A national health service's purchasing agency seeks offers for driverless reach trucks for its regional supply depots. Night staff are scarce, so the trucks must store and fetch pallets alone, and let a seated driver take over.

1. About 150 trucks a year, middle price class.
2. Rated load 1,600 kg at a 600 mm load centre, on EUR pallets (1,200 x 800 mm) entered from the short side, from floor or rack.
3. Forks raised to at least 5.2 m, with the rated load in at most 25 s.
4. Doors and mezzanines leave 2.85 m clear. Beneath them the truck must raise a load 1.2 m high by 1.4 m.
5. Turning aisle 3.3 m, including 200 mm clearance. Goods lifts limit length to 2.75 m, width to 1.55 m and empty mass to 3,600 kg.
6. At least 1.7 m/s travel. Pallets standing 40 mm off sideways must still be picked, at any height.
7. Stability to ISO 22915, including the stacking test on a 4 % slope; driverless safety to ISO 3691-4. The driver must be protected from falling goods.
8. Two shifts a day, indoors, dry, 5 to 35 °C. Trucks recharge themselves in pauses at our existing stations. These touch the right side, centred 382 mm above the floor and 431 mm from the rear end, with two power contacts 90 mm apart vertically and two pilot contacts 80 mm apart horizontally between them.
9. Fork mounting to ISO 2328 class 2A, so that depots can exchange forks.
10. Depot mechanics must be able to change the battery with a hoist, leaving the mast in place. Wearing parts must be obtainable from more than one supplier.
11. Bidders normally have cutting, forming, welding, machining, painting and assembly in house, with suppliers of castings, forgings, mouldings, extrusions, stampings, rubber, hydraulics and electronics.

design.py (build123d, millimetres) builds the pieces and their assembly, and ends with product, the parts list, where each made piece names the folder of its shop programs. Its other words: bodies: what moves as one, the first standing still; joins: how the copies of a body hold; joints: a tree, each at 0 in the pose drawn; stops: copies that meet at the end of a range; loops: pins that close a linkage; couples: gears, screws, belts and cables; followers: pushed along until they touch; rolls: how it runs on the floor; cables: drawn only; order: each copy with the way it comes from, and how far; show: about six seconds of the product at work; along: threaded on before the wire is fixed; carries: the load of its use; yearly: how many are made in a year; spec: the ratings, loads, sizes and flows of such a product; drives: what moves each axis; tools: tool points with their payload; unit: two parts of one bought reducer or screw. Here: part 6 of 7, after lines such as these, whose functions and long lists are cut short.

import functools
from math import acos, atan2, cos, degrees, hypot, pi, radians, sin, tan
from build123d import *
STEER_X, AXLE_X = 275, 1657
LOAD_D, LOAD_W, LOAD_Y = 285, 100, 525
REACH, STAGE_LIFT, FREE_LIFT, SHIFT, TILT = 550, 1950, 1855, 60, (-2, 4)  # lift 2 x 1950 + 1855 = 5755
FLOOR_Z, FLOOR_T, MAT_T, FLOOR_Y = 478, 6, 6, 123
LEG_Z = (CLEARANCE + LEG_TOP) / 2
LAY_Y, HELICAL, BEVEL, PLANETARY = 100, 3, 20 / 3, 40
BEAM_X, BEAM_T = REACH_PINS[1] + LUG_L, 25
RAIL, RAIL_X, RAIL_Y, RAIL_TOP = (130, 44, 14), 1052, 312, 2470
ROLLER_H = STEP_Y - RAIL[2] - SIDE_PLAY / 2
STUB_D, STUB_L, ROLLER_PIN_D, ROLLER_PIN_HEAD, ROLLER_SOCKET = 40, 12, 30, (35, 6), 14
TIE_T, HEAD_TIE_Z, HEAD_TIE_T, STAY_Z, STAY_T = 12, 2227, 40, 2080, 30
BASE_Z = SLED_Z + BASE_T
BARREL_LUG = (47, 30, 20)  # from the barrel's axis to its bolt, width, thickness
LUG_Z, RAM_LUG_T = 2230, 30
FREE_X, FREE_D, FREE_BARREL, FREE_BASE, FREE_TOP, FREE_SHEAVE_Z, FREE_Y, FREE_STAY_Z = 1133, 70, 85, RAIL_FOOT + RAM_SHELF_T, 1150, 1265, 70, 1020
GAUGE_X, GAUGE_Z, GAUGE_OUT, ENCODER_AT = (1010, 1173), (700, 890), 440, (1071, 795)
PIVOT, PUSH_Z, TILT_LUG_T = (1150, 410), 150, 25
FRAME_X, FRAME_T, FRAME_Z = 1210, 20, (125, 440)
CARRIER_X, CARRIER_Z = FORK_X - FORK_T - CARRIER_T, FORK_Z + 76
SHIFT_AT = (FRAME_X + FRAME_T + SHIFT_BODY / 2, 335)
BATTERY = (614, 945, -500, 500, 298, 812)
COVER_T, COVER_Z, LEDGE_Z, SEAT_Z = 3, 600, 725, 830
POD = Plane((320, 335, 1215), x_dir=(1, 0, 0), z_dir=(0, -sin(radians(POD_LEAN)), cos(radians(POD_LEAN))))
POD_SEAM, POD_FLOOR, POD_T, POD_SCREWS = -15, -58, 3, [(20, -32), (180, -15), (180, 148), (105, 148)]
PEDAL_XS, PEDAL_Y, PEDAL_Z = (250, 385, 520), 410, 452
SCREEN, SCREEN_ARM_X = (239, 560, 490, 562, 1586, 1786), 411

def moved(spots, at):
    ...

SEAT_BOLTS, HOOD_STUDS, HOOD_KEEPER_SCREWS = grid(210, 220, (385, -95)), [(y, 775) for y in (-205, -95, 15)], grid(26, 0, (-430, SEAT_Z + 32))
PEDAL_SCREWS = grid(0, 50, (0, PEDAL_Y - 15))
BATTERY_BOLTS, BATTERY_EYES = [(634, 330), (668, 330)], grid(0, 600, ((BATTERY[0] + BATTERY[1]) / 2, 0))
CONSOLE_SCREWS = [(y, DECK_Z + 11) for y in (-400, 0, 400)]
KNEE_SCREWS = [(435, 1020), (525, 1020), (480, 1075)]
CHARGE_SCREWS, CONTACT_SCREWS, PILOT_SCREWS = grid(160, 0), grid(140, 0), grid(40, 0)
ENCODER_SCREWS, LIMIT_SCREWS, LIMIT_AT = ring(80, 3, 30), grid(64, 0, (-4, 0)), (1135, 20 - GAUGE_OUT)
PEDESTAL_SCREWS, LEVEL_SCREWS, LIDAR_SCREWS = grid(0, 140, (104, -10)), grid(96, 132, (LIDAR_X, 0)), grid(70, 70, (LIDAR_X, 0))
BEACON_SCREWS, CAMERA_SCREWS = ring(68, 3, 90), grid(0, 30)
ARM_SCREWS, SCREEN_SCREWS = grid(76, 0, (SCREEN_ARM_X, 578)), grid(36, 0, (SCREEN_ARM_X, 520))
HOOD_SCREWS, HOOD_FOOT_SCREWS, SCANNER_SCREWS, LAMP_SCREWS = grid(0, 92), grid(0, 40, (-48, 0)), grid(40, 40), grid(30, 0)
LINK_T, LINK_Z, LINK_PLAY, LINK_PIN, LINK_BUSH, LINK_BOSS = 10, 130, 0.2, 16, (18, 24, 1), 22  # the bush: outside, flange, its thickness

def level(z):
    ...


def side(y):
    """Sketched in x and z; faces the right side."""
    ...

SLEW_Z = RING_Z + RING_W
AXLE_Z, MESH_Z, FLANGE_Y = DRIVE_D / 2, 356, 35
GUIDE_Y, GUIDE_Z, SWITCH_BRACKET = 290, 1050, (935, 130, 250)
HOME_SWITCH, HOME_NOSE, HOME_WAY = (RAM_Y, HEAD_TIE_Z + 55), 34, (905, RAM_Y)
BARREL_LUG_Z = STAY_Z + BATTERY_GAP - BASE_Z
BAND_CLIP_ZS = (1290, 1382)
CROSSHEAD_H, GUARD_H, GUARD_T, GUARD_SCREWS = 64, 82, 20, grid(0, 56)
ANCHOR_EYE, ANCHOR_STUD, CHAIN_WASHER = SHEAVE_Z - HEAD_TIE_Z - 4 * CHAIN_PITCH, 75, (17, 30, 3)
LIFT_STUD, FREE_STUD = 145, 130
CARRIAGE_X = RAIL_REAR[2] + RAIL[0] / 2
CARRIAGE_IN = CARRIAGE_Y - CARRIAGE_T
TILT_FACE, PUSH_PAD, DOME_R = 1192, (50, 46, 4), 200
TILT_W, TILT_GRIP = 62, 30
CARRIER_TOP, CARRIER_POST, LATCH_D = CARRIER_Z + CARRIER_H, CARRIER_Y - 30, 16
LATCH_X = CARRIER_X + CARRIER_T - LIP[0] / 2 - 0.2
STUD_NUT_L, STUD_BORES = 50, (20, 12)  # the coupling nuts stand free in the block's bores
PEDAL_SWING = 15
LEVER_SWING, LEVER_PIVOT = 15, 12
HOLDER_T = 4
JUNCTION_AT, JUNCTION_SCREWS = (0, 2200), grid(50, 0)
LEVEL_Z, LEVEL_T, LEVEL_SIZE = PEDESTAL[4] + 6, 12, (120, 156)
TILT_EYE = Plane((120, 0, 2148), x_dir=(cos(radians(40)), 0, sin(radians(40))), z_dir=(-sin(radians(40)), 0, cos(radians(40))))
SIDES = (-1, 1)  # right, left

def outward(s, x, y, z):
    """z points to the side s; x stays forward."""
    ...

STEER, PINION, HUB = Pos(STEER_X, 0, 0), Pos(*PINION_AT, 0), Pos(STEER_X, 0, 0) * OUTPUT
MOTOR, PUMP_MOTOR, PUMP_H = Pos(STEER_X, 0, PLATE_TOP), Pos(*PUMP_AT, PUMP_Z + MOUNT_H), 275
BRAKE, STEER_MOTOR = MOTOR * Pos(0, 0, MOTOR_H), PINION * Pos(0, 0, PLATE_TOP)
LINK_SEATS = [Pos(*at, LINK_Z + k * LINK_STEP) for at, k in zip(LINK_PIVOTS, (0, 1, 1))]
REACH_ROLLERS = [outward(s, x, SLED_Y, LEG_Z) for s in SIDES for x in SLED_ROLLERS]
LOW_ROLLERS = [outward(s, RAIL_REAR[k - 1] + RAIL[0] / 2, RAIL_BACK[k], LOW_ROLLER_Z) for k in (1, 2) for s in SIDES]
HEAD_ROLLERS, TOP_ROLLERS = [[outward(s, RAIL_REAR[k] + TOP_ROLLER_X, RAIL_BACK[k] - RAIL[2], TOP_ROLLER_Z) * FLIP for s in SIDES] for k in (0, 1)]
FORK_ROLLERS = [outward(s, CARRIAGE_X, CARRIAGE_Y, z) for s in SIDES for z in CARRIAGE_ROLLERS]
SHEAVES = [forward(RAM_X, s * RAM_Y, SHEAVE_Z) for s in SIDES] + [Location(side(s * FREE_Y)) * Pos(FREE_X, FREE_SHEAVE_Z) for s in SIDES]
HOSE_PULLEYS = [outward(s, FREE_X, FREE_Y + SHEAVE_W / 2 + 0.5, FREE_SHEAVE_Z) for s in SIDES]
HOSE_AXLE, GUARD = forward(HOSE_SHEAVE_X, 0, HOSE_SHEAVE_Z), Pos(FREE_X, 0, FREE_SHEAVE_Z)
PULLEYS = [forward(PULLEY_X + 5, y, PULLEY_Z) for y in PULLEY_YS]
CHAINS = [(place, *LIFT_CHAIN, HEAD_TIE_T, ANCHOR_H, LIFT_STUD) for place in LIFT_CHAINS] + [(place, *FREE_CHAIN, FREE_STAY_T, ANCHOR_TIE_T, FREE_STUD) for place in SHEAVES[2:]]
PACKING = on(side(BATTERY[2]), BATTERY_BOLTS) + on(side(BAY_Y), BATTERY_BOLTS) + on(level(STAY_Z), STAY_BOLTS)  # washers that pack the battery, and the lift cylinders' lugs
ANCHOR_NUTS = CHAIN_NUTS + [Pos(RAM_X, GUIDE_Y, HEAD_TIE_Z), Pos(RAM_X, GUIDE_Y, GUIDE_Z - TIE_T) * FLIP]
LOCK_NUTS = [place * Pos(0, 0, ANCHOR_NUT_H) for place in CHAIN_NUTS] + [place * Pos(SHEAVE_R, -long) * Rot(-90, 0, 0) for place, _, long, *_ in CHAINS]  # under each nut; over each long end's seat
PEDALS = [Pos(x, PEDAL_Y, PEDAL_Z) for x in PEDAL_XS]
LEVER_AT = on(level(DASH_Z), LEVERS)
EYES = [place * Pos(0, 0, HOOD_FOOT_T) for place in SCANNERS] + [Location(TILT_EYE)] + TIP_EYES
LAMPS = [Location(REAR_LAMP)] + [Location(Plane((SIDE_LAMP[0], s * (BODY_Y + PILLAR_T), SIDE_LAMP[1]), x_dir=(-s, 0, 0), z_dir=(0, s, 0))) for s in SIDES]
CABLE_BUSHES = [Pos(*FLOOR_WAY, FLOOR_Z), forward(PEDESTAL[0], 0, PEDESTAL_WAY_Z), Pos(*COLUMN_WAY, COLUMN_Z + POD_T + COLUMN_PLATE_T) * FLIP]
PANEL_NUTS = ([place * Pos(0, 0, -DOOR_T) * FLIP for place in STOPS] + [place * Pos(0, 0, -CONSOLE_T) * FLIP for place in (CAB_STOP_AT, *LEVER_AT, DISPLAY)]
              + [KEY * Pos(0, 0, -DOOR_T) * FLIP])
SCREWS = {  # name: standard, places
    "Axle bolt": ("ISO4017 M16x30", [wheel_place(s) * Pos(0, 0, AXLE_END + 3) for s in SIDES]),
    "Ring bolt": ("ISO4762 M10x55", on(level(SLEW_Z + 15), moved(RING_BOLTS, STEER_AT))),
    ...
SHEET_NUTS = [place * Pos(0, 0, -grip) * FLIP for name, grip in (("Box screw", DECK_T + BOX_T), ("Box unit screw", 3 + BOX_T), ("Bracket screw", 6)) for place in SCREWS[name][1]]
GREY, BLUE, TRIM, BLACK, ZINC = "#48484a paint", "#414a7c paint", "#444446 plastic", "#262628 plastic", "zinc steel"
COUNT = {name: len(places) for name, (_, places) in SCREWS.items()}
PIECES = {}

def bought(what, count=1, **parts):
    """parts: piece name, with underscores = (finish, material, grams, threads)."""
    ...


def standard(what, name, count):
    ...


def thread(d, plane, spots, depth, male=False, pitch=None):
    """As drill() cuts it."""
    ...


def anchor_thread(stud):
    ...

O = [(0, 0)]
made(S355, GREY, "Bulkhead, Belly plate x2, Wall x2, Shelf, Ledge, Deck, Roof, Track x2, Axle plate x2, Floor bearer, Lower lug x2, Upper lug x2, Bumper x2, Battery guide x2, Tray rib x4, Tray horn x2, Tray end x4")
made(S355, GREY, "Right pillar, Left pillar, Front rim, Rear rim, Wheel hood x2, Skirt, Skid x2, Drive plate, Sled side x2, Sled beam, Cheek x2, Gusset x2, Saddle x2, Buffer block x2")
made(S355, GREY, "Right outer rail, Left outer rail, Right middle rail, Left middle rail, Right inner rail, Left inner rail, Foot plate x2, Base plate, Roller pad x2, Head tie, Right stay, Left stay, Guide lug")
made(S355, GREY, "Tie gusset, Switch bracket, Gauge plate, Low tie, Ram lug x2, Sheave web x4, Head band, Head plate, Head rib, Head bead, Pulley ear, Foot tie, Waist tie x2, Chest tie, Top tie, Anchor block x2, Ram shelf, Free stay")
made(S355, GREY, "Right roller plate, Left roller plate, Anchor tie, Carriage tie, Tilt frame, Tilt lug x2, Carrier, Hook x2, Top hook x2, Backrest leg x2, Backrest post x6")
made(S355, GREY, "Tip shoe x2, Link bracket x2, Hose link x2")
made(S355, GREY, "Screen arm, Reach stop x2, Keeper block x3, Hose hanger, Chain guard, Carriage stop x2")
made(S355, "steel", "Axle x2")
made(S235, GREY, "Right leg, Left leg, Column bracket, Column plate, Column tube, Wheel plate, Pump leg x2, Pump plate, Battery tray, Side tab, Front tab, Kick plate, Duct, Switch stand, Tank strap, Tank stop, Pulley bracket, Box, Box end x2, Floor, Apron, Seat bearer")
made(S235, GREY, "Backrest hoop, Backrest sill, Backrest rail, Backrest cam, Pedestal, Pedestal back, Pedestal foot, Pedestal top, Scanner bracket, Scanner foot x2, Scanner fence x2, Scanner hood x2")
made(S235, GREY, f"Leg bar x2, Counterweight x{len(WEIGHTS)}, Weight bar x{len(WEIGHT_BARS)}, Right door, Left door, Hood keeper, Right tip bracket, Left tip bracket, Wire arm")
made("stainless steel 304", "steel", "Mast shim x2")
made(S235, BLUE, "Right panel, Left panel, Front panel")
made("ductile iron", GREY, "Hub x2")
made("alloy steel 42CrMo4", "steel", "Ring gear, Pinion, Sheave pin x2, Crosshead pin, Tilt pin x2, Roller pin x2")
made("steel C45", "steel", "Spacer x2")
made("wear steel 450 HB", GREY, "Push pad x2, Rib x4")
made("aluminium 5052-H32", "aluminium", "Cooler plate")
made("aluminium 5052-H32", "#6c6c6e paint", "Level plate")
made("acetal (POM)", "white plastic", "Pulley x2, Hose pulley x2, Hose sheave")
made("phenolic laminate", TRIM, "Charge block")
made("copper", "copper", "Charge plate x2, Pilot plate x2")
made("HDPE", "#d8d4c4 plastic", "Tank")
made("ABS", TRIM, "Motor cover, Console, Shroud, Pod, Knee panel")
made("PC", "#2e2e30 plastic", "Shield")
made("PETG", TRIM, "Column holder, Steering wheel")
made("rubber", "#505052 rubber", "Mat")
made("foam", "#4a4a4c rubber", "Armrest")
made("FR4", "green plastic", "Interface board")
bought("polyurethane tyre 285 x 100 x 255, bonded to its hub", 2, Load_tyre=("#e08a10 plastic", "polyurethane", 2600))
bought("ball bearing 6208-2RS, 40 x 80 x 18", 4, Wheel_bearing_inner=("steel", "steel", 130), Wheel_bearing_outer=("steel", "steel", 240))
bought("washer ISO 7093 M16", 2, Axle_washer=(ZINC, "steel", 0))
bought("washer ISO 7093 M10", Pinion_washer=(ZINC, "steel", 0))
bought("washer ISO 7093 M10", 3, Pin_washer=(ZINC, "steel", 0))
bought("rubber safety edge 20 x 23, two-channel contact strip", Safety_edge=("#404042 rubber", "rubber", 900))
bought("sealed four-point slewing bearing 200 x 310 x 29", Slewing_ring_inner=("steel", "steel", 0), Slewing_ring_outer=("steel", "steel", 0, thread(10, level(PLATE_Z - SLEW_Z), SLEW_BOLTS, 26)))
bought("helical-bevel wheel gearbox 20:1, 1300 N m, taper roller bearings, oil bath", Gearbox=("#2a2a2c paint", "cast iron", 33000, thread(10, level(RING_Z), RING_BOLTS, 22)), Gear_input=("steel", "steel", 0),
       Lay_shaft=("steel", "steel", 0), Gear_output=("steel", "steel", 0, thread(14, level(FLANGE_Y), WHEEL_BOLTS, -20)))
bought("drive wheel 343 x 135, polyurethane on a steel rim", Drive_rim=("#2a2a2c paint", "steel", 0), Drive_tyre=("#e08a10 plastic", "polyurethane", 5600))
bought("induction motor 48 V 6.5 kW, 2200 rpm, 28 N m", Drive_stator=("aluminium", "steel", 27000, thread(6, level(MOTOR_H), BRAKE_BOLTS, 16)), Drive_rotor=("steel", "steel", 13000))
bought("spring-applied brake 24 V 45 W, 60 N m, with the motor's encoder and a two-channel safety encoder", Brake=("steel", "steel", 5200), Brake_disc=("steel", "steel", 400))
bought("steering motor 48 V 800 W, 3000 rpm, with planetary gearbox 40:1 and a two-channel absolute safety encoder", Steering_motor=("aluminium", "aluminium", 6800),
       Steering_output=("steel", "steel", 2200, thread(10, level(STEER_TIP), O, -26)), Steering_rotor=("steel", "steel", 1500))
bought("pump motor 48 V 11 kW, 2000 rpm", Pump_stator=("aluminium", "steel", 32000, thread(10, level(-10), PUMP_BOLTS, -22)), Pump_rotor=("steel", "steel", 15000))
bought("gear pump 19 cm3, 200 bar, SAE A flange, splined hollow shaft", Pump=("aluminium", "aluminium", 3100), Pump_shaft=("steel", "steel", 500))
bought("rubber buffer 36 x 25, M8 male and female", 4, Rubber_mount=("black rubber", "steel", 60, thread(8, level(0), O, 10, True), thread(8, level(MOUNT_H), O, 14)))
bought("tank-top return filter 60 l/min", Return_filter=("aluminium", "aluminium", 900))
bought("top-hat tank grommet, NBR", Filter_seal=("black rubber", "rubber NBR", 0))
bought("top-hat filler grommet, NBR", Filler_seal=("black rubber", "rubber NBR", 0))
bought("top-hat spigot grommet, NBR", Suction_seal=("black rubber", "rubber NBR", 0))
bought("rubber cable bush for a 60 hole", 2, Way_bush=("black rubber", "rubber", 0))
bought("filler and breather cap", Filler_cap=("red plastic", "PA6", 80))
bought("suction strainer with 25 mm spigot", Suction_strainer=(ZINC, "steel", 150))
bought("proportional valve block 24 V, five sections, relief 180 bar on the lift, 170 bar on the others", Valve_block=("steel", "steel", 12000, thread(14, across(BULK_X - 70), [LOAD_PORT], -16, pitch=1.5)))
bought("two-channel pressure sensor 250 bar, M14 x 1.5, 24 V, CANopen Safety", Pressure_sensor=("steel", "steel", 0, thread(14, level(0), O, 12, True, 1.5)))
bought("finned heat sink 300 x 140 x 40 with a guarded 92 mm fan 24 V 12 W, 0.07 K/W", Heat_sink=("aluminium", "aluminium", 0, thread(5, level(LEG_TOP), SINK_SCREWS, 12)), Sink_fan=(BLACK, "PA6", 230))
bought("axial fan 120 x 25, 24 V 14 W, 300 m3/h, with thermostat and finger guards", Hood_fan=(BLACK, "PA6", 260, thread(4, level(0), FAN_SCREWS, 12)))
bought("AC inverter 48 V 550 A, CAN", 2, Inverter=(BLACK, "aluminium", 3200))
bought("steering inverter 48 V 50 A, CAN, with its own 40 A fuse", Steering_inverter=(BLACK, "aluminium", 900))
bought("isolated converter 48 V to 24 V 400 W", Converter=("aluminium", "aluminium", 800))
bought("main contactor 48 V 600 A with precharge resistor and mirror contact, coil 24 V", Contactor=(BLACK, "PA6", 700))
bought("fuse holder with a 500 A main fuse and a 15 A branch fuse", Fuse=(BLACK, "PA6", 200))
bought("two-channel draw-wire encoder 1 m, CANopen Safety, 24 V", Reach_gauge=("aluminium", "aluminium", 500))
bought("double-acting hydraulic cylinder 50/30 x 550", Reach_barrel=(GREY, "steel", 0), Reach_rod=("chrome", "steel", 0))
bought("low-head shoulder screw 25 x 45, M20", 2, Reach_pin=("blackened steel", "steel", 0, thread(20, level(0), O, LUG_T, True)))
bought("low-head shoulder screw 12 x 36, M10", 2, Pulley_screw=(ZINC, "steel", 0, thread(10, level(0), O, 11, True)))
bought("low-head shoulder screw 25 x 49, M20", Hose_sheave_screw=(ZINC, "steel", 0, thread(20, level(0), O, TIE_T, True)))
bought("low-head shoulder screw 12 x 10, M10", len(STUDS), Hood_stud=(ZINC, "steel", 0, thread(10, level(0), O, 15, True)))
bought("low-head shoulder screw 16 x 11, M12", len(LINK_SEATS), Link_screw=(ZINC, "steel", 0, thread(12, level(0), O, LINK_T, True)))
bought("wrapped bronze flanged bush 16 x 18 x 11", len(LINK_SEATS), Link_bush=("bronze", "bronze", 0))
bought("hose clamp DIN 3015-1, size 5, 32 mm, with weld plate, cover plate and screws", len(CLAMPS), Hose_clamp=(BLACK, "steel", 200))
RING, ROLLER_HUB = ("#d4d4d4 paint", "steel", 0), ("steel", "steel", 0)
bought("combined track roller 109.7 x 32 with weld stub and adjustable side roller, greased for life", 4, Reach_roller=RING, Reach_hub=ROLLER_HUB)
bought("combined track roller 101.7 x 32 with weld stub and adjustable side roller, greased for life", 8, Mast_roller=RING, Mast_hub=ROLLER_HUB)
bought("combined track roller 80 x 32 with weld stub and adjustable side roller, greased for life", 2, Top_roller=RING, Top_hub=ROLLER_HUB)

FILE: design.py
bought("combined track roller 80 x 32 for a 30 pin, with adjustable side roller, greased for life", 2, Head_roller=RING, Head_hub=(*ROLLER_HUB, thread(12, level(ROLLER_SOCKET), O, ROLLER_SOCKET - 29)))
bought("draw-wire drum 6 m", Height_gauge=(GREY, "aluminium", 3000, thread(4, side(-GAUGE_OUT), moved(ENCODER_SCREWS, ENCODER_AT), 10), thread(4, level(GAUGE_Z[1]), moved(LIMIT_SCREWS, LIMIT_AT), 10)))
bought("two-channel absolute encoder 24 V, CANopen Safety", Height_encoder=("#c8c8c8 paint", "aluminium", 400))
bought("roller limit switch 24 V", Limit_switch=("#c8c8c8 paint", "zinc", 200))
bought("inductive proximity switch M12, 24 V", Reach_switch=(ZINC, "brass", 25, thread(12, level(0), O, 10, True, 1)))
bought("inductive proximity switch M12 x 44, 8 mm range, 24 V", Home_switch=(ZINC, "brass", 35, thread(12, level(0), O, HOME_NOSE, True, 1)))
bought("sensor nut M12 x 1", 2, Switch_nut=(ZINC, "brass", 0, thread(12, level(4), O, 4, pitch=1)))
bought("sensor junction with Ethernet switch, 24 V", Roof_junction=(BLACK, "aluminium", 150, thread(5, level(0), JUNCTION_SCREWS, -12)))
bought("hydraulic plunger cylinder 45 x 1950 with head lug and hose-burst valve", 2,
       Lift_barrel=(GREY, "steel", 0, thread(12, level(0), O, -24), thread(12, level(BARREL_LUG_Z), [(0, BARREL_LUG[0])], -BARREL_LUG[2])),
       Lift_rod=(GREY, "steel", 0, thread(16, level(LUG_Z + RAM_LUG_T + 11 - BASE_Z), O, 30, True)))
bought("hydraulic plunger cylinder 70 x 927.5 with crosshead and hose-burst valve", Free_barrel=(GREY, "steel", 0, thread(12, level(0), O, -24)),
       Free_rod=(GREY, "steel", 0, thread(8, level(FREE_SHEAVE_Z - FREE_BASE + CROSSHEAD_H / 2), GUARD_SCREWS, 16)))
TILT_UNIT = "hydraulic block cylinder 50 x 28, single-acting"
bought(TILT_UNIT, Right_tilt_block=(GREY, "steel", 0), Left_tilt_block=(GREY, "steel", 0))
bought(TILT_UNIT, 2, Tilt_plunger=("chrome", "steel", 0))
bought("6/2 selector valve with load-holding valves, 24 V, CAN driver", Selector_valve=("steel", "steel", 0))
bought("double-acting hydraulic cylinder 32/18 x 120", 2, Shift_barrel=(GREY, "steel", 0), Shift_rod=("chrome", "steel", 0, thread(12, side(-CARRIER_POST), [SHIFT_AT], 26)))
bought("self-lubricating wear plate 140 x 20 x 5, bronze with graphite plugs", 6, Slide_pad=("bronze", "bronze", 0))
bought("self-lubricating wear plate 140 x 20 x 3, bronze with graphite plugs", 2, Hook_pad=("bronze", "bronze", 0))
bought("draw-wire encoder 250 mm, CAN, 24 V", Shift_gauge=("aluminium", "aluminium", 120))
bought("inclinometer 0.05 degrees, CAN, 24 V", Tilt_sensor=("aluminium", "aluminium", 90))
bought("depth camera that finds a pallet's pockets, 24 V 8 W, CAN", Pallet_camera=(GREY, "aluminium", 250))
bought("mast chain roller 25 x 108 x 44, sealed roller bearing", 4, Sheave_race=("steel", "steel", 0), Sheave=("#d4d4d4 paint", "steel", 0))
bought("leaf chain LL1644, 89 links", 2, Lift_chain=(GREY, "steel", 0))
bought("leaf chain LL1644, 53 links", 2, Free_chain=(GREY, "steel", 0))
bought("clevis anchor M16 x 75 for LL1644, with its pin", 4, Chain_anchor=(GREY, "steel", 0, anchor_thread(ANCHOR_STUD)))
bought("clevis anchor M16 x 145 for LL1644, with its pin", 2, Lift_anchor=(GREY, "steel", 0, anchor_thread(LIFT_STUD)))
bought("clevis anchor M16 x 130 for LL1644, with its pin", 2, Free_anchor=(GREY, "steel", 0, anchor_thread(FREE_STUD)))
bought("leaf chain LL1644, 1.1 m, with M16 anchors", Guide_chain=(GREY, "steel", 0, thread(16, side(0), O, HEAD_TIE_T + 18, True), thread(16, side(GUIDE_Z + HEAD_TIE_T - HEAD_TIE_Z), O, -TIE_T - 22, True)))
bought("wrapped bronze bush 40 x 44 x 20", 2, Tilt_bush=("bronze", "bronze", 0))
bought("steel band clip 20 x 0.7, with its buckle", len(BAND_CLIP_ZS), Band_clip=(GREY, "steel", 0))
PIECES["Band clip"]["flexible"] = True  # it is laid round the barrel and drawn tight
bought("forged fork ISO 2328 class 2A, 1150 x 100 x 45", 2, Fork=("#545456 paint", "steel", 0, thread(16, level(CARRIER_TOP), [(LATCH_X, 0)], -34)))
bought("sprung latch plunger M16", 2, Latch_pin=("blackened steel", "steel", 0, thread(16, level(CARRIER_TOP), [(LATCH_X, 0)], -34, True)))
bought("laser load sensor with a side window, 24 V", Pallet_sensor=("#c8c8c8 paint", "aluminium", 250, thread(5, level(0), CAMERA_SCREWS, 10)))
BATTERY_UNIT = "lithium iron phosphate traction battery 48 V 450 Ah with BMS, thermistors, 630 A fuse, keyed main relay, charge relay and plug-in terminals, in its ballasted steel case"
bought(BATTERY_UNIT, Battery=(GREY, "steel", 750000, thread(12, side(BATTERY[2]), BATTERY_BOLTS, 26), thread(12, side(BATTERY[3]), BATTERY_BOLTS, -26)))
bought(BATTERY_UNIT, 2, Battery_handle=("#c8c8c8 paint", "steel", 0))
bought(BATTERY_UNIT, 4, Battery_gland=(BLACK, "PA6", 0))
bought("navigation computer 24 V 45 W, with wireless client", Computer=("aluminium", "aluminium", 2200))
bought("two-channel safety controller 24 V 5 W, with two encoder inputs, CANopen Safety and two monitored force-guided relays of 8 A", Safety_controller=("yellow plastic", "PC", 500))
bought("Ethernet switch 24 V 4 W", Network_switch=(BLACK, "aluminium", 350))
bought("inertial sensor 24 V, CAN", Inertial_sensor=("aluminium", "aluminium", 80))
bought("horn 24 V 5 W", Horn=(BLACK, "ABS", 120))
NECK = thread(22, level(0), O, 25, True)
bought("emergency stop button 22 mm, two break contacts", 2, Side_stop=("#c8b840 plastic", "PA6", 60, NECK), Side_stop_knob=("#d01010 plastic", "PA6", 15))
bought("emergency stop button 22 mm, tall collar, two break contacts", Cab_stop=(TRIM, "PA6", 70, NECK), Cab_stop_knob=("#d01010 plastic", "PA6", 20))
bought("key switch 22 mm, off, manual and automatic, with two mode contacts", Key_switch=(BLACK, "zinc", 80, NECK))
bought("brass coupling nut M8 x 50", 2, Contact_stud_nut=("brass", "brass", 0, thread(8, level(STUD_NUT_L), O, STUD_NUT_L)))
bought("brass coupling nut M4 x 50", 2, Pilot_stud_nut=("brass", "brass", 0, thread(4, level(STUD_NUT_L), O, STUD_NUT_L)))
bought("tubular cable lug 35 mm2, M8", 2, Charge_lug=("copper", "copper", 0))
bought("ring terminal 1.5 mm2, M4", 2, Pilot_lug=("copper", "copper", 0))
bought("panel nut M22 x 1", len(PANEL_NUTS), Panel_nut=(ZINC, "brass", 0, thread(22, level(4), O, 4)))
bought("sprung two-channel Hall-sensor pedal", 3, Pedal_case=(BLACK, "PA6", 200, thread(6, level(FLOOR_Z - PEDAL_Z), moved(PEDAL_SCREWS, (0, -PEDAL_Y)), 11)), Pedal=("#808082 plastic", "PA6", 250))
bought("sprung Hall-sensor finger lever", 3, Lever_base=("#6c6c6e plastic", "PA6", 60, NECK), Lever=("#58585a plastic", "PA6", 20))
bought("truck seat with lap belt and a two-channel seat switch", Seat_pan=(GREY, "steel", 7000, thread(8, level(SEAT_Z), SEAT_BOLTS, -20)), Seat_cushion=(TRIM, "PVC", 2200), Seat_back=(TRIM, "PVC", 3500), Seat_belt=(TRIM, "PA6", 700))
bought("dash display 5 inch, 24 V, CAN", Display=(TRIM, "ABS", 350, NECK), Display_glass=("#c8c8c8 plastic", "glass", 0))
bought("steering angle sensor with friction brake, CAN", Wheel_sensor=(BLACK, "aluminium", 150, NECK), Wheel_shaft=("steel", "steel", 0))
bought("navigation lidar 24 V 8 W, Ethernet", Lidar=("#808082 paint", "aluminium", 800, thread(5, level(LEVEL_Z + LEVEL_T), LIDAR_SCREWS, -12)), Lidar_head=("#38383a plastic", "PC", 250))
bought("safety laser scanner 24 V 4 W, two switching outputs, field set inputs, Ethernet", len(EYES), Scanner=("#2c6cb0 paint", "aluminium", 100, thread(3, level(0), SCANNER_SCREWS, -9)), Scanner_head=(BLACK, "PC", 30))
bought("camera 24 V 3 W on its bracket", Camera=(GREY, "aluminium", 250, thread(5, level(0), CAMERA_SCREWS, -8)), Camera_glass=("#c8c8c8 plastic", "glass", 0))
bought("LED beacon 24 V 2 W", Beacon=("#b4b4b4 plastic", "PC", 90), Beacon_lens=("#10d020 plastic", "PC", 40))
bought("LED warning lamp 24 V 6 W on its bracket", 3, Lamp=("#343436 paint", "aluminium", 300, thread(5, level(0), LAMP_SCREWS, -8)), Lamp_lens=("#500808 plastic", "PC", 0))
bought("touchscreen panel 10 inch, 24 V 12 W, with two controls", Screen=(GREY, "aluminium", 3200, thread(8, level(SCREEN[5]), SCREEN_SCREWS, 16)), Screen_glass=("#e8e8e8 plastic", "glass", 0))
bought("snap-in rocker switch 21 x 15, 24 V", 3, Rocker_switch=("#d01010 plastic", "PA6", 5))
bought("rubber cable bush for a 16.5 hole", len(CABLE_BUSHES), Cable_bush=("black rubber", "rubber", 0))
bought("rubber edge trim 10 mm for 3 mm sheet, cut to length", Apron_bead=("#444446 rubber", "rubber", 0))
bought("rubber cable bush for a 46 hole", Duct_bush=("black rubber", "rubber", 0))
bought("rubber hose bush for a 110 hole", Loop_bush=("black rubber", "rubber", 0))
bought("rubber cable bush for a 50 hole", Box_bush=("black rubber", "rubber", 0))
standard("ISO7089 M5", "Knee washer", len(KNEE_SCREWS))
standard("ISO4032 M5", "Sheet nut", len(SHEET_NUTS))
standard("ISO4032 M8", "Charge lug nut", 2)
standard("ISO4032 M4", "Pilot lug nut", 2)
standard("ISO4035 M10", "Pulley nut", len(PULLEYS))
bought("rubber well nut M4 with brass insert", len(CONSOLE_SCREWS), Well_nut=("black rubber", "rubber", 0, thread(4, level(0), O, 12)))
standard("ISO7089 M5", "Charge washer", len(CHARGE_SCREWS))
standard("STANDOFF M3x10", "Standoff", 4)
standard("ISO4035 M16", "Rod nut", 2)
standard("ISO7089 M16", "Chain washer", len(CHAINS))
standard("ISO7089 M12", "Battery washer", len(PACKING))
standard("ISO4035 M16", "Lock nut", len(LOCK_NUTS))
standard("ISO4032 M16", "Anchor nut", len(ANCHOR_NUTS))
# Screws from M8 up are of class 10.9, and all machine screws go in with threadlocker, which no join names
for screw, (size, places) in SCREWS.items():
    standard(size, screw, len(places))
    if size.startswith("brass"):
        d, length = map(int, size.split(" M")[1].split("x"))
        PIECES[screw].update(bought=size.replace(" M", " slotted screw M"), finish="brass", material="brass", threads=thread(d, level(-d), O, length - d, True))


def each(names):
    """Copies by name: "Rib" gives all of them, "Rib-1,2" those two."""
    out = []
    for entry in names.split(", "):
        name, _, numbers = entry.partition("-")
        first, _, last = numbers.partition("..")
        out += [f"{name}-{k}" for k in (range(int(first), int(last) + 1) if last else numbers.split(",") if numbers else range(1, COUNT[name] + 1))]
    return out


UP, DOWN, AHEAD, BEHIND, LEFT, RIGHT = (0, 0, 1), (0, 0, -1), (1, 0, 0), (-1, 0, 0), (0, 1, 0), (0, -1, 0)


def axis_of(place):
    return tuple(round(v, 5) for v in place.z_axis.direction)


def put(names, way=None, travel=200, **words):
    """One step; a group is named with @."""
    return [{"put": [names] if names[0] == "@" else each(names), **({"from": way, "travel": travel} if way else {}), **words}]


def one_by_one(names, *how, **words):
    return [step for copy in each(names) for step in put(copy, *how, **words)]


def both(name, travel=200, first=1, inward=1):
    """The right copy from the right, the left from the left."""
    return put(f"{name}-{first}", (0, -inward, 0), travel) + put(f"{name}-{first + 1}", (0, inward, 0), travel)


def drive_in(names, *onward):
    """Screws, each along its own axis; onward is their way from there to the outside."""
    ways = {}
    for copy in each(names):
        name, _, k = copy.partition("-")
        ways.setdefault((axis_of(SCREWS[name][1][int(k) - 1]), float(SCREWS[name][0].split("x")[-1]) + 2), []).append(copy)
    return [{"put": group, "path": [[v * travel for v in way], *onward]} for (way, travel), group in ways.items()]


def aside(name, steps, *how, **words):
    return [{"group": name, "steps": steps}] + put("@" + name, *how, **words)


def rollers(kind, first, *ways):
    return [step for k, way in enumerate(ways, first) for step in put(f"{kind} roller-{k}, {kind} hub-{k}", way, 100)]


def anchor(name, k, chain):
    """A chain's long end with its upper lock nut, and what holds it from below."""
    return (aside(f"anchor {chain}", put(f"{name}-{k}") + put(f"Lock nut-{chain + 8}", DOWN, 100), UP, 100) + put(f"Chain washer-{chain}", DOWN, 45) + put(f"Anchor nut-{chain + 4}", DOWN, 40)
            + put(f"Lock nut-{chain + 4}", DOWN, 30))


CHASSIS = (put("Bulkhead") + put("Belly plate", DOWN) + put("Wall", UP, 1100) + put("Lower lug-1, Upper lug-1", LEFT, 500)
           + put("Right leg", RIGHT) + put("Left leg", LEFT) + put("Leg bar", AHEAD, 1300) + put("Weight bar-1,2", AHEAD, 1300) + put("Axle plate", AHEAD, 500) + both("Axle") + put("Track", AHEAD, 1300) + put("Tip shoe", AHEAD) + put("Wheel hood", UP)
           + one_by_one("Counterweight, Weight bar-3..5", UP, 1100) + put("Shelf, Ledge", UP, 900) + put("Link bracket-1", AHEAD, 1300) + put("Hose clamp-1", AHEAD, 1300)
           + put("Pump leg", UP, 1100) + put("Pump plate", UP, 1100) + put("Skid", BEHIND, 400) + put("Skirt", BEHIND, 400) + put("Right panel", UP, 1100) + put("Left panel", UP, 1100)
           + put("Right pillar", RIGHT) + put("Left pillar", LEFT) + put("Deck", AHEAD, 400) + put("Front panel", AHEAD) + put("Floor bearer", UP, 1000) + put("Column bracket", UP, 400) + put("Kick plate", RIGHT, 400) + put("Duct", LEFT) + put("Side tab, Front tab", UP)
           + one_by_one("Bumper", BEHIND, 400) + put("Roof", UP) + put("Rear rim", BEHIND, 400) + put("Front rim", AHEAD, 500))
LOAD_WHEELS = [step for k, way, back in ((1, RIGHT, LEFT), (2, LEFT, RIGHT)) for step in aside(
    f"load wheel {k}", put(f"Hub-{k}") + put(f"Load tyre-{k}", way, 120) + put(f"Wheel bearing inner-{2 * k - 1}, Wheel bearing outer-{2 * k - 1}", back, 40) + put(f"Spacer-{k}", way, 100)
    + put(f"Wheel bearing inner-{2 * k}, Wheel bearing outer-{2 * k}", way, 80), way, 150)] + both("Axle washer", 60) + drive_in("Axle bolt")
DRIVE_UNIT = (put("Gearbox, Gear input, Lay shaft, Gear output") + put("Ring gear", UP) + put("Slewing ring inner, Slewing ring outer", UP) + drive_in("Ring bolt") + put("Drive rim, Drive tyre", RIGHT, 250)
              + drive_in("Wheel bolt") + put("Drive plate", UP) + drive_in("Slew bolt") + put("Drive stator, Drive rotor", UP) + drive_in("Motor bolt") + put("Brake, Brake disc", UP) + drive_in("Brake screw")
              + put("Steering motor, Steering output, Steering rotor", UP) + [step for copy in each("Steering motor bolt") for step in drive_in(copy)] + put("Pinion", DOWN, 60) + put("Pinion washer", DOWN, 40) + drive_in("Pinion bolt"))
LEFT_BAY, RIGHT_BAY, OVER_PANEL = [(0, 0, 340), (0, -170, 0)], [(0, 60, 0), (0, 0, 600), (0, 550, 0), (-700, 0, 0)], [(0, -80, 5), (0, 0, 600), (0, -300, 0)]
CHARGING = (aside("charging block", put("Charge block") + put("Charge plate, Pilot plate", RIGHT) + drive_in("Contact screw, Pilot screw, Contact stud, Pilot stud") + one_by_one("Contact stud nut, Pilot stud nut", LEFT, 80), RIGHT)
            + put("Charge washer", RIGHT, 40) + drive_in("Charge screw") + put("Charge lug, Pilot lug", path=RIGHT_BAY) + put("Charge lug nut, Pilot lug nut", path=RIGHT_BAY))
MOTOR_BAY = (put("Way bush", AHEAD, 1300) + put("Loop bush", path=[(-60, 0, 0), (0, 0, 700), (-900, 0, 0)]) + put("Duct bush", path=[(-60, 0, 0), *LEFT_BAY]) + CHARGING + put("Reach barrel, Reach rod", AHEAD, 1800) + put("Reach pin-1", path=[(0, 0, 400), (-900, 0, 0)])
             + aside("tank", put("Tank") + put("Filter seal, Filler seal", UP) + put("Suction seal", BEHIND, 100) + put("Return filter, Filler cap", UP) + put("Suction strainer", BEHIND, 100), path=[(0, 0, 320), (0, 400, 0)]) + put("Tank strap", path=[(-200, 0, 0), (0, 400, 0)])
             + put("Tank stop", UP) + drive_in("Strap screw", (0, 0, 700)) + put("Rubber mount", UP, 450)
             + aside("pump set", put("Pump stator, Pump rotor") + put("Pump, Pump shaft", DOWN, 80) + drive_in("Pump bolt"), path=[(0, 0, 520), (0, 300, 0)]) + drive_in("Mount screw-1..4", (0, 0, 450))
             + aside("inverters", put("Cooler plate") + put("Heat sink, Sink fan", DOWN) + drive_in("Sink screw") + put("Inverter", UP) + drive_in("Inverter screw"), path=LEFT_BAY) + drive_in("Cooler screw", *LEFT_BAY)
             + put("Valve block, Contactor, Fuse", path=[(-100, 0, 0), (0, 200, 0)]) + put("Steering inverter, Converter", path=[(-30, 0, 0), *LEFT_BAY]) + put("Reach gauge", AHEAD, 1300)
             + drive_in("Valve bolt, Wall unit screw-5..10") + drive_in("Wall unit screw-1..4", (-50, 0, 0), *LEFT_BAY) + put("Pressure sensor, Hood stud", BEHIND, 60)
             + aside("drive unit", DRIVE_UNIT, UP, 800) + drive_in("Plate bolt", (0, 0, 300)))
BOX = (put("Box") + both("Box end", 60) + put("Sheet nut-1,3", path=[(0, 0, -10), (0, 60, 0)]) + put("Sheet nut-2,4", path=[(0, 0, -10), (0, -60, 0)]) + put("Box bush", path=[(0, 0, 30), (0, -60, 0)]) + put("Standoff", DOWN, 30) + put("Interface board, Computer, Safety controller, Network switch, Inertial sensor, Horn", UP) + drive_in("Board screw, Box unit screw") + put("Sheet nut-5..14", DOWN, 30))
DOORS = (aside("right door", put("Right door") + put("Side stop-1, Side stop knob-1", RIGHT, 60) + put("Panel nut-1", LEFT, 60), RIGHT, 100)
         + aside("left door", put("Left door") + put("Side stop-2, Side stop knob-2, Key switch", LEFT, 60) + put("Panel nut-2,8", RIGHT, 60), LEFT, 100) + drive_in("Door screw"))
CONSOLE = (put("Console") + put("Well nut", AHEAD, 30) + put("Armrest", UP) + put("Cab stop, Cab stop knob", UP) + [step for k in (1, 2, 3) for step in put(f"Lever base-{k}, Lever-{k}", UP)] + put("Display, Display glass", UP) + put("Panel nut-3..7", DOWN))
POD_UP = tuple(POD.z_dir)
CAB = (aside("box", BOX, RIGHT, 1300) + drive_in("Box screw", (0, 0, 200)) + DOORS + aside("console", CONSOLE, path=[(-12, 0, 3.5), (-308, 0, 0), (0, 0, 240)]) + drive_in("Console screw") + put("Shield", (0.4, -0.4, 0.8), 300) + drive_in("Shield screw")
       + aside("floor", put("Floor") + put("Cable bush-1", DOWN, 30) + [step for k in (1, 2, 3) for step in put(f"Pedal case-{k}, Pedal-{k}", LEFT, 300)] + drive_in("Pedal screw") + put("Mat", path=[(0, 0, 5), (0, -200, 0)]), path=[(0, 0, 20), (0, -10, 0), (0, 0, 300), (0, -120, 0)])
       + drive_in("Floor screw", (0, 0, 10), (0, -80, 0)) + aside("apron", put("Apron") + put("Apron bead", UP, 30), path=[(0, 20, 0), (0, 0, 400), (-900, 100, 0)]) + drive_in("Apron screw") + drive_in("Apron end screw", (0, 200, 0))
       + aside("seat", put("Motor cover") + put("Hood fan", DOWN, 300) + drive_in("Fan screw") + put("Seat bearer", DOWN, 300) + put("Seat pan, Seat cushion, Seat back, Seat belt", UP) + drive_in("Seat bolt"), path=[(0, 0, 420), (0, 200, 0), (-900, 0, 0)])
       + put("Hood keeper", path=OVER_PANEL) + drive_in("Hood keeper screw", *OVER_PANEL)
       + put("Knee panel, Column holder", RIGHT, 150) + put("Knee washer", RIGHT, 90) + drive_in("Knee screw", (0, -80, 0))
       + aside("shroud", put("Shroud") + aside("column", put("Column plate") + put("Column tube", POD_UP, 60) + put("Wheel plate", POD_UP, 60) + put("Cable bush-3", UP, 30), path=[(0, 0, HOLDER_T + POD_T + 0.5), tuple(330 * POD.z_dir)]), path=[(0, 0, 100), (0, -100, 0)])
       + drive_in("Column screw", (0, 0, -100), (0, -150, 0), (-400, 0, 0))
       + aside("pod", put("Pod") + put("Rocker switch", POD_UP, 60), POD_UP, 150) + drive_in("Pod screw", tuple(-60 * POD.z_dir), (0, -140, -91), (0, -200, 0))
       + put("Wheel sensor, Wheel shaft", POD_UP, 80) + put("Steering wheel", POD_UP, 80))
SLED = (put("Sled beam") + put("Lower lug-2, Upper lug-2", BEHIND) + put("Link bracket-2", BEHIND) + put("Cheek", AHEAD, 400) + both("Gusset") + both("Saddle") + both("Sled side") + both("Buffer block")
        + rollers("Reach", 1, RIGHT, RIGHT, LEFT, LEFT) + put("Hose clamp-6", UP))
INNER = (put("Right inner rail") + put("Ram shelf, Foot tie, Free stay, Chest tie, Top tie", LEFT) + put("Waist tie", LEFT) + put("Left inner rail", LEFT) + both("Rib", first=3) + rollers("Mast", 3, RIGHT, LEFT))
MIDDLE = (put("Low tie") + put("Right middle rail, Left middle rail", AHEAD) + both("Rib") + put("Ram lug", BEHIND) + put("Sheave web", UP, 300) + put("Keeper block-1,2", UP) + put("Head plate", UP) + put("Hose hanger", BEHIND) + put("Keeper block-3", AHEAD) + put("Head band", BEHIND) + put("Head bead", BEHIND) + put("Head rib, Pulley bracket", UP) + put("Pulley ear", AHEAD)
          + rollers("Mast", 1, RIGHT, LEFT) + rollers("Top", 1, LEFT, RIGHT) + [step for k, s in enumerate(SIDES, 1) for step in put(f"Sheave race-{k}, Sheave-{k}", path=[(0, -95 * s, 0), (0, 0, -300)])] + put("Sheave pin", AHEAD, 250)
          + put("Pin washer-1,2", DOWN, 60) + drive_in("Pin bolt-1,2") + put("Pulley", AHEAD) + put("Pulley screw", AHEAD, 60) + put("Pulley nut", BEHIND, 80)
          + put("Hose sheave", AHEAD) + put("Hose sheave screw", AHEAD, 100) + aside("inner stage", INNER, DOWN, 2500))
CARRIAGE = (put("Right roller plate") + put("Anchor tie, Carriage tie", LEFT) + put("Left roller plate", LEFT) + put("Wire arm", UP) + rollers("Mast", 5, RIGHT, RIGHT, LEFT, LEFT) + anchor("Free anchor", 1, 3) + anchor("Free anchor", 2, 4)
            + both("Tilt bush", 60) + put("Right tilt block, Tilt plunger-1", DOWN) + put("Left tilt block, Tilt plunger-2", DOWN) + drive_in("Tilt bolt-1..3", (0, 30, 0)) + drive_in("Tilt bolt-4..6", (0, -30, 0))
            + put("Selector valve", AHEAD) + drive_in("Selector screw") + aside("tilt frame", put("Tilt frame") + put("Tilt lug, Push pad", BEHIND), AHEAD, 300) + both("Tilt pin", 60, inward=-1) + drive_in("Keeper screw"))
MAST = (put("Base plate") + both("Foot plate") + put("Right outer rail, Left outer rail", AHEAD) + put("Head tie, Right stay, Left stay, Guide lug", BEHIND, 400) + put("Tie gusset", BEHIND) + put("Switch bracket", UP) + put("Home switch", BEHIND, 60) + put("Switch nut-2", AHEAD, 60)
        + both("Roller pad") + put("Gauge plate", RIGHT) + [step for k, s in enumerate(SIDES, 1) for step in put(f"Lift barrel-{k}, Lift rod-{k}", path=[(35, -68 * s, 0), (300, 0, 0)])]
        + both("Battery washer", 150, 5) + drive_in("Ram bolt") + put("Band clip", in_place="opened")
        + aside("middle stage", MIDDLE, UP, 2500) + rollers("Head", 1, UP, UP) + both("Roller pin", 60) + drive_in("Roller pin screw")
        + put("Rod nut-1", path=[(0, 0, 14), (0, -200, 0)]) + put("Rod nut-2", path=[(0, 0, 14), (0, 200, 0)])
        + [step for k in (1, 2) for step in aside(f"anchor block {k}", put(f"Anchor block-{k}") + anchor("Lift anchor", k, k), BEHIND)] + drive_in("Anchor screw")
        + aside("fork carriage", CARRIAGE, UP, 2500) + put("Carriage stop", AHEAD) + drive_in("Carriage stop screw")
        + aside("free lift", put("Free barrel, Free rod") + put("Sheave race-3, Sheave-3", RIGHT) + put("Sheave race-4, Sheave-4", LEFT) + both("Hose pulley") + put("Crosshead pin", RIGHT, 240) + put("Pin washer-3", LEFT, 30) + drive_in("Pin bolt-3"), UP, 2500)
        + drive_in("Free ram bolt") + one_by_one("Chain anchor", UP, 78) + put("Lift chain, Free chain, Guide chain", in_place="threaded") + one_by_one("Anchor nut-1..4, Lock nut-1..4", DOWN, 52)
        + put("Anchor nut-10", DOWN, 26) + put("Anchor nut-9", UP, 26) + put("Chain guard", UP, 1300) + drive_in("Guard screw")
        + put("Height gauge", RIGHT) + put("Height encoder, Limit switch", RIGHT) + drive_in("Gauge screw, Encoder screw, Limit switch screw"))
BACKREST = (put("Backrest hoop") + put("Backrest sill", AHEAD) + put("Backrest post", AHEAD) + put("Backrest leg", AHEAD) + put("Backrest rail", BEHIND) + put("Backrest cam", BEHIND) + put("Pallet sensor", AHEAD) + drive_in("Fork eye screw"))
TOP_HOOK_STEPS = [step for k in (1, 2) for step in aside(f"top hook {k}", put(f"Top hook-{k}") + put(f"Slide pad-{k}", DOWN, 60) + drive_in(f"Slide pad screw-{2 * k - 1},{2 * k}")
                                                         + put(f"Hook pad-{k}", AHEAD, 60) + drive_in(f"Hook pad screw-{2 * k - 1},{2 * k}"), BEHIND)]
CARRIER = put("Carrier") + put("Slide pad-3..6", BEHIND, 60) + drive_in("Slide pad screw-5..12") + TOP_HOOK_STEPS + drive_in("Top hook screw") + put("Pallet camera", AHEAD) + drive_in("Pallet camera screw")
FORKS = (aside("carrier", CARRIER, path=[(0, 0, 25), (700, 0, 0)]) + both("Hook", 130) + drive_in("Hook screw") + put("Shift gauge, Tilt sensor", AHEAD, 700) + drive_in("Frame unit screw")
         + [step for k in (1, 2) for step in put(f"Shift barrel-{k}, Shift rod-{k}", AHEAD, 700)] + drive_in("Shift screw, Shift rod bolt") + both("Fork", 130) + put("Latch pin", UP, 60)
         + aside("backrest", BACKREST, AHEAD, 1300) + drive_in("Backrest bolt"))

EYE_UP = tuple(TILT_EYE.z_dir)
PEDESTAL_STEPS = (put("Pedestal foot") + put("Pedestal", UP) + put("Pedestal back", AHEAD) + put("Pedestal top", UP) + put("Roof junction", path=[(-12, 0, 0), (0, 0, -200)]) + drive_in("Junction screw") + put("Cable bush-2", BEHIND, 100)
                  + aside("upper scanner", put("Scanner bracket") + put("Scanner-3, Scanner head-3", EYE_UP, 80) + drive_in("Upper scanner screw"), BEHIND, 120) + drive_in("Bracket screw") + put("Sheet nut-15,16", path=[(22, 0, 0), (0, 0, -200)])
                  + aside("lidar", put("Level plate") + put("Lidar, Lidar head", UP) + drive_in("Lidar screw, Trim screw"), UP) + drive_in("Level screw"))
SENSORS = (put("Safety edge", BEHIND, 400)
           + [step for k in (1, 2) for step in aside(f"corner scanner {k}", put(f"Scanner foot-{k}") + put(f"Scanner fence-{k}", UP) + put(f"Scanner-{k}, Scanner head-{k}", UP) + drive_in(f"Scanner screw-{4 * k - 3}..{4 * k}"), BEHIND)]
           + drive_in("Scanner foot screw") + put("Scanner hood", UP) + drive_in("Scanner hood screw") + aside("pedestal", PEDESTAL_STEPS, UP) + drive_in("Pedestal bolt")
           + put("Camera, Camera glass", UP) + put("Beacon, Beacon lens", UP) + [step for k, place in enumerate(LAMPS, 1) for step in put(f"Lamp-{k}, Lamp lens-{k}", axis_of(place))] + drive_in("Beacon screw") + drive_in("Camera screw, Lamp screw", (0, 0, -100))
           + aside("screen", put("Screen, Screen glass") + put("Screen arm", UP) + drive_in("Screen screw"), path=[(0, 0, -100), (0, -250, 0)]) + drive_in("Arm screw")
           + put("Scanner-4, Scanner head-4", AHEAD, 800) + put("Scanner-5, Scanner head-5", AHEAD, 800) + drive_in("Tip scanner screw") + put("Right tip bracket, Left tip bracket", AHEAD, 800)
           + drive_in("Tip bracket screw-1,2", (0, 60, 0), (0, 0, 400)) + drive_in("Tip bracket screw-3,4", (0, -60, 0), (0, 0, 400)))
HOSE_ARM = (aside("rear link", put("Hose link-1") + put("Link bush-1", DOWN, 30) + put("Hose clamp-2,3", UP), path=[(0, 0, 5), (400, 0, 0)]) + put("Link screw-1", UP, 60)
            + aside("front link", put("Hose link-2") + put("Link bush-2,3", DOWN, 30) + put("Hose clamp-4,5", UP), UP, 100) + put("Link screw-2", UP, 60))
TRAY = (put("Battery tray") + put("Battery guide", UP) + put("Tray rib-1,2", RIGHT) + put("Tray rib-3,4", LEFT) + put("Tray end-1,2", AHEAD) + put("Tray end-3,4", BEHIND) + both("Tray horn")
        + put("Battery, Battery handle, Battery gland", UP) + put("Battery washer-1..4", UP, 60) + drive_in("Battery bolt"))
BATTERY_STEPS = (aside("battery", TRAY, AHEAD, 400) + drive_in("Mount screw-5,6", (10, 0, 60))
                 + aside("reach switch", put("Switch stand") + put("Reach switch", RIGHT, 60) + put("Switch nut-1", LEFT, 60), UP) + drive_in("Stand screw"))
ORDER = (CHASSIS + LOAD_WHEELS + MOTOR_BAY + CAB + HOSE_ARM + BATTERY_STEPS + aside("reach carriage", SLED, AHEAD, 1250) + put("Reach pin-2", path=[(0, 0, 75), (0, -120, 0)])
         + put("Link screw-3", path=[(0, 0, 75), (0, 120, 0)]) + put("Reach stop", AHEAD, 100) + drive_in("Reach stop screw")
         + aside("mast", MAST, AHEAD, 900) + put("Mast shim", path=[(0, 0, 220), (300, 0, 0)]) + drive_in("Mast bolt") + FORKS + SENSORS)


def joined(how, table):
    """Each copy on the left of a colon is joined to each on its right."""
    return [[a, b, how] for row in table for a in each(row.split(": ")[0]) for b in each(row.split(": ")[1])]


def pairs(how, table):
    """The first copy to the first, the second to the second, and so on."""
    return [[a, b, how] for row in table for a, b in zip(*map(each, row.split(": ")))]


# MAG fillet welds, made before painting
WELDS = joined("weld", [
    "Bulkhead: Belly plate, Wall, Shelf, Ledge, Right leg, Left leg, Right panel, Left panel, Deck, Duct", "Skirt: Skid, Bumper, Right panel, Left panel", "Wall-1: Shelf", "Wall-2: Ledge, Lower lug-1, Upper lug-1", "Belly plate-1, Pump plate: Pump leg",
    "Front panel: Front tab", "Right leg: Leg bar-1, Track-1, Axle plate-1, Shelf-1, Right panel, Skirt", "Left leg: Leg bar-2, Track-2, Axle plate-2, Left panel, Skirt",
    "Right panel: Right pillar, Front panel, Deck, Side tab", "Left panel: Left pillar, Front panel, Deck, Floor bearer, Column bracket, Kick plate", "Battery tray: Battery guide, Tray rib, Tray end, Tray horn",
    "Roof: Right pillar, Left pillar, Front rim, Rear rim", "Rear rim, Front rim: Right pillar, Left pillar", "Sled beam: Sled side, Cheek, Lower lug-2, Upper lug-2", "Base plate: Foot plate",
    "Right outer rail: Foot plate-1, Roller pad-1, Head tie, Right stay, Gauge plate", "Left outer rail: Foot plate-2, Roller pad-2, Head tie, Left stay, Guide lug", "Head tie: Tie gusset, Switch bracket", "Tie gusset: Right stay",
    "Right middle rail: Rib-1, Low tie, Ram lug-1, Head plate, Mast hub-1, Top hub-1", "Left middle rail: Rib-2, Low tie, Ram lug-2, Head plate, Mast hub-2, Top hub-2",
    "Head plate: Sheave web, Head band, Head rib, Pulley bracket, Hose hanger, Keeper block-1,2", "Head band: Head bead", "Hose hanger: Keeper block-3", "Pulley bracket: Pulley ear",
    "Sled side-1: Reach hub-1,2", "Sled side-2: Reach hub-3,4", "Right roller plate: Mast hub-5,6", "Left roller plate: Mast hub-7,8",
    "Right inner rail, Left inner rail: Ram shelf, Foot tie, Free stay, Waist tie, Chest tie, Top tie", "Free stay: Waist tie-2", "Right inner rail: Rib-3, Mast hub-3", "Left inner rail: Rib-4, Mast hub-4", "Right roller plate, Left roller plate: Anchor tie, Carriage tie", "Wire arm: Right roller plate, Carriage tie",
    "Tilt frame: Tilt lug, Push pad", "Backrest hoop: Backrest sill", "Backrest hoop, Backrest sill, Backrest rail: Backrest post", "Backrest sill: Backrest leg", "Backrest rail: Backrest cam", "Box: Box end", "Box end-1: Sheet nut-1,3", "Box end-2: Sheet nut-2,4",
    "Pedestal: Pedestal foot, Pedestal back, Pedestal top"]) + pairs("weld", [
    "Belly plate-1, Counterweight-1,2: Counterweight-1..3", "Belly plate-1, Counterweight-4: Counterweight-4,5", "Leg bar, Belly plate-1,2,2: Weight bar",
    "Axle plate: Tip shoe", "Track: Tip shoe", "Bulkhead, Sled beam: Link bracket", "Link bracket-1, Hose link-1,1,2,2, Link bracket-2: Hose clamp", "Column plate, Wheel plate: Column tube-1,1",
    "Belly plate: Wall", "Belly plate: Skid", "Leg bar: Track", "Axle plate: Axle", "Axle plate: Track", "Axle plate: Wheel hood", "Ram lug: Sheave web-1,2", "Ram lug: Sheave web-3,4", "Cheek: Gusset", "Cheek: Saddle", "Gusset: Sled side", "Gusset: Buffer block", "Scanner foot: Scanner fence"])
JOINS = (WELDS + pairs("press", ["Right roller plate, Left roller plate: Tilt bush", "Hose link-1,2,2: Link bush", "Tank: Filter seal", "Tank: Filler seal", "Tank: Suction seal", "Filter seal, Filler seal, Suction seal: Return filter, Filler cap, Suction strainer"])
         + joined("press", ["Hub-1: Wheel bearing outer-1,2", "Hub-2: Wheel bearing outer-3,4", "Bulkhead: Way bush, Duct bush, Loop bush", "Column plate: Cable bush-3", "Console: Well nut", "Box: Standoff, Box bush", "Floor: Cable bush-1", "Pedestal: Cable bush-2"]) + joined("snap", ["Pod: Rocker switch"]) + joined("clamp", ["Lift barrel-2: Band clip"])
         + pairs("linked", ["Chain anchor-3,4: Free chain"])
         + joined("glue", ["Safety edge: Bumper", "Floor: Mat", "Apron: Apron bead", "Console: Armrest", "Screen: Screen glass"]) + pairs("glue", ["Hub: Load tyre", "Wheel shaft: Steering wheel"]))

BODIES = {name: each(names) for name, names in {
    "chassis": "Bulkhead",
    "steering": "Gearbox, Ring gear, Slewing ring inner, Ring bolt",
    "drive wheel": "Gear output, Drive rim, Drive tyre, Wheel bolt",
    "lay shaft": "Lay shaft",
    "drive rotor": "Drive rotor, Gear input, Brake disc",
    "pinion": "Pinion, Steering output, Pinion washer, Pinion bolt",
    "steering rotor": "Steering rotor",
    "pump rotor": "Pump rotor, Pump shaft",
    "rear link": "Hose link-1, Link bush-1, Link screw-2, Hose clamp-2,3",
    "front link": "Hose link-2, Link bush-2,3, Hose clamp-4,5",
    "right wheel": "Hub-1, Load tyre-1, Wheel bearing outer-1,2",
    "left wheel": "Hub-2, Load tyre-2, Wheel bearing outer-3,4",
    "outer stage": "Sled beam, Sled side, Cheek, Link bracket-2, Link screw-3, Hose clamp-6, Gusset, Saddle, Buffer block, Lower lug-2, Upper lug-2, Reach pin-2, Reach rod, Reach hub, Mast bolt, Mast shim, Foot plate, Base plate, Right outer rail, Left outer rail, "
                   "Roller pad, Head tie, Right stay, Left stay, Guide lug, Guide chain, Chain anchor-1,2, Anchor nut-1,2,9,10, Lock nut-1,2, Tie gusset, Switch bracket, Gauge plate, Height gauge, Height encoder, Limit switch, Gauge screw, Encoder screw, Limit switch screw, Lift barrel, Band clip, Ram bolt, Battery washer-5,6, "
                   "Head hub, Roller pin, Roller pin screw, Home switch, Switch nut-2",
    "middle stage": "Right middle rail, Left middle rail, Rib-1,2, Low tie, Ram lug, Sheave web, Head band, Head plate, Head rib, Head bead, Pulley bracket, Pulley ear, Pulley screw, Pulley nut, Lift rod, Rod nut, Sheave race-1,2, Sheave pin, Pin washer-1,2, Pin bolt-1,2, "
                    "Mast hub-1,2, Top hub, Keeper block, Hose hanger, Hose sheave screw, Lift chain",
    "inner stage": "Right inner rail, Left inner rail, Rib-3,4, Foot tie, Waist tie, Chest tie, Top tie, Ram shelf, Free stay, Free barrel, Free ram bolt, Anchor block, Anchor screw, Chain anchor-3,4, Free chain, Anchor nut-3..6, "
                   "Lift anchor, Chain washer-1,2, Lock nut-3,4,5,6,9,10, Mast hub-3,4, Carriage stop, Carriage stop screw",
    "free ram": "Free rod, Sheave race-3,4, Crosshead pin, Pin washer-3, Pin bolt-3, Chain guard, Guard screw",
    "fork carriage": "Right roller plate, Left roller plate, Anchor tie, Carriage tie, Wire arm, Mast hub-5..8, Free anchor, Chain washer-3,4, Anchor nut-7,8, Lock nut-7,8,11,12, Right tilt block, Left tilt block, Tilt bolt, Tilt bush, Selector valve, Selector screw",
    "right tilt ram": "Tilt plunger-1",
    "left tilt ram": "Tilt plunger-2",
    "tilt frame": "Tilt frame, Tilt lug, Push pad, Tilt pin, Keeper screw, Shift barrel, Shift screw, Shift gauge, Tilt sensor, Frame unit screw",
    "carrier": "Carrier, Hook, Top hook, Hook pad, Hook screw, Slide pad, Shift rod, Shift rod bolt, Fork, Latch pin, Backrest hoop, Backrest sill, Backrest post, Backrest leg, Backrest rail, Backrest cam, Backrest bolt, Pallet sensor, Fork eye screw, "
               "Top hook screw, Slide pad screw, Hook pad screw, Pallet camera, Pallet camera screw",
    "steering wheel": "Steering wheel, Wheel shaft",
    **{f"{name.lower()} {k}": f"{name}-{k}" for name in ("Sheave", "Pulley", "Hose pulley", "Hose sheave", "Reach roller", "Mast roller", "Top roller", "Head roller", "Pedal", "Lever") for k in range(1, COUNT[name] + 1)}}.items()}


def hinge(name, on_body, moves, place, **words):
    return {"name": name, "type": "hinge", "on": on_body, "moves": moves, "at": tuple(place.position), "axis": axis_of(place), **words}


def slide(name, on_body, moves, at, axis, span, **words):
    return {"name": name, "type": "slide", "on": on_body, "moves": moves, "at": at, "axis": axis, "range": span, **words}


LEVER_ARM = PIVOT[1] - PUSH_Z - 1
DOME_BACK = DOME_R + PUSH_PAD[2] + PIVOT[0] - FRAME_X  # the dome's centre, behind the pivot
TILT_STROKE = [int(10 * (LEVER_ARM * tan(a) - DOME_BACK * (1 / cos(a) - 1))) / 10 for a in map(radians, TILT)]
JOINTS = [
    hinge("steer", "chassis", "steering", STEER * Pos(0, 0, SLEW_Z + 14), range=(-180, 180)),
    hinge("drive", "steering", "drive wheel", HUB),
    hinge("lay shaft", "steering", "lay shaft", STEER * Pos(0, LAY_Y, MESH_Z)),
    hinge("drive rotor", "chassis", "drive rotor", STEER * Pos(0, 0, MESH_Z)),
    hinge("pinion", "chassis", "pinion", STEER_MOTOR),
    hinge("steering rotor", "chassis", "steering rotor", STEER_MOTOR * Pos(0, 0, 150)),
    hinge("pump", "chassis", "pump rotor", PUMP_MOTOR),
    *[hinge(name, "chassis", name, Pos(AXLE_X, s * (LOAD_Y + LOAD_W / 2), LOAD_D / 2) * Rot(-90, 0, 0)) for name, s in (("right wheel", -1), ("left wheel", 1))],
    slide("reach", "chassis", "outer stage", (BEAM_X, 0, LEG_Z), AHEAD, (0, REACH)),
    hinge("rear link", "chassis", "rear link", LINK_SEATS[0] * Pos(0, 0, LINK_T / 2)),
    hinge("front link", "rear link", "front link", LINK_SEATS[1] * Pos(0, 0, LINK_T / 2)),
    slide("mast lift", "outer stage", "middle stage", (CARRIAGE_X, 0, RAIL_TOP / 2), UP, (0, STAGE_LIFT)),
    slide("inner stage", "middle stage", "inner stage", (CARRIAGE_X, 0, RAIL_TOP / 2), UP, (0, STAGE_LIFT)),
    slide("free lift", "inner stage", "free ram", (FREE_X, 0, FREE_TOP), UP, (0, FREE_LIFT / 2)),
    slide("fork carriage", "inner stage", "fork carriage", (CARRIAGE_X, 0, PIVOT[1]), UP, (0, FREE_LIFT)),
    hinge("tilt", "fork carriage", "tilt frame", outward(-1, PIVOT[0], 0, PIVOT[1]), range=TILT, after={"free lift": 200}),  # the computer allows tilt only with the forks off the floor; no catch does
    *[slide(name, "fork carriage", name, (TILT_FACE, s * (CARRIAGE_IN - TILT_W / 2), PUSH_Z + 1), AHEAD, TILT_STROKE, after={"free lift": 200}) for name, s in (("right tilt ram", -1), ("left tilt ram", 1))],
    slide("side shift", "tilt frame", "carrier", (CARRIER_X, 0, FRAME_Z[1]), LEFT, (-SHIFT, SHIFT)),
    *[hinge(f"sheave {k}", "middle stage" if k < 3 else "free ram", f"sheave {k}", place) for k, place in enumerate(SHEAVES, 1)],
    *[hinge(f"pulley {k}", "middle stage", f"pulley {k}", place) for k, place in enumerate(PULLEYS, 1)],  # the second is spare, for an attachment's hoses
    *[hinge(f"hose pulley {k}", "free ram", f"hose pulley {k}", place) for k, place in enumerate(HOSE_PULLEYS, 1)],
    hinge("hose sheave", "middle stage", "hose sheave 1", HOSE_AXLE),

    *[hinge(f"{kind} roller {k}", body, f"{kind} roller {k}", place * Pos(0, 0, ROLLER_H / 2)) for kind, first, body, places in (
        ("reach", 1, "outer stage", REACH_ROLLERS), ("head", 1, "outer stage", HEAD_ROLLERS), ("top", 1, "middle stage", TOP_ROLLERS), ("mast", 1, "middle stage", LOW_ROLLERS[:2]),
        ("mast", 3, "inner stage", LOW_ROLLERS[2:]), ("mast", 5, "fork carriage", FORK_ROLLERS)) for k, place in enumerate(places, first)],
    hinge("steering wheel", "chassis", "steering wheel", Location(POD), holds_by=["Wheel sensor-1", "Wheel shaft-1"]),
    *[hinge(f"pedal {k}", "chassis", f"pedal {k}", place * Rot(0, -90, 0), range=(0, PEDAL_SWING), holds_by=[f"Pedal case-{k}", f"Pedal-{k}"]) for k, place in enumerate(PEDALS, 1)],
    *[hinge(f"lever {k}", "chassis", f"lever {k}", place * Pos(0, 0, LEVER_PIVOT) * Rot(0, 90, 0), range=(-LEVER_SWING, LEVER_SWING), holds_by=[f"Lever base-{k}", f"Lever-{k}"]) for k, place in enumerate(LEVER_AT, 1)],
]
STOPS_AT = [("reach", (0, REACH), "Reach barrel-1", "Reach rod-1"), ("mast lift", (0, STAGE_LIFT), "Lift barrel-1", "Lift rod-1"), ("free lift", (0, FREE_LIFT / 2), "Free barrel-1", "Free rod-1"),
            ("side shift", (-SHIFT, SHIFT), "Shift barrel-1", "Shift rod-1"), *[(f"pedal {k}", (0, PEDAL_SWING), f"Pedal case-{k}", f"Pedal-{k}") for k in (1, 2, 3)],
            *[(f"lever {k}", (-LEVER_SWING, LEVER_SWING), f"Lever base-{k}", f"Lever-{k}") for k in (1, 2, 3)]]
# MPa. Standing, the rated load takes 9.7 on the free lift, whose hose loses 1 more, and 13.6 on the main lift, so the free lift rises first; it takes 13.5 on the tilt.
# With friction and the oil's flow the main lift takes 15.5, which the pump gives at its motor's rated torque, and 16.6 at 110 % of the load; its relief opens at 18.
# The side shift's wear plates carry 100 kN, and at a friction of 0.12 take two thirds of what its two cylinders give.
RELIEF, LIFT_RELIEF, PUMP_RATED = 17, 18, 15.5


def push(d, count=1, pressure=RELIEF):
    return round(count * pressure * pi * d * d / 4, -2)
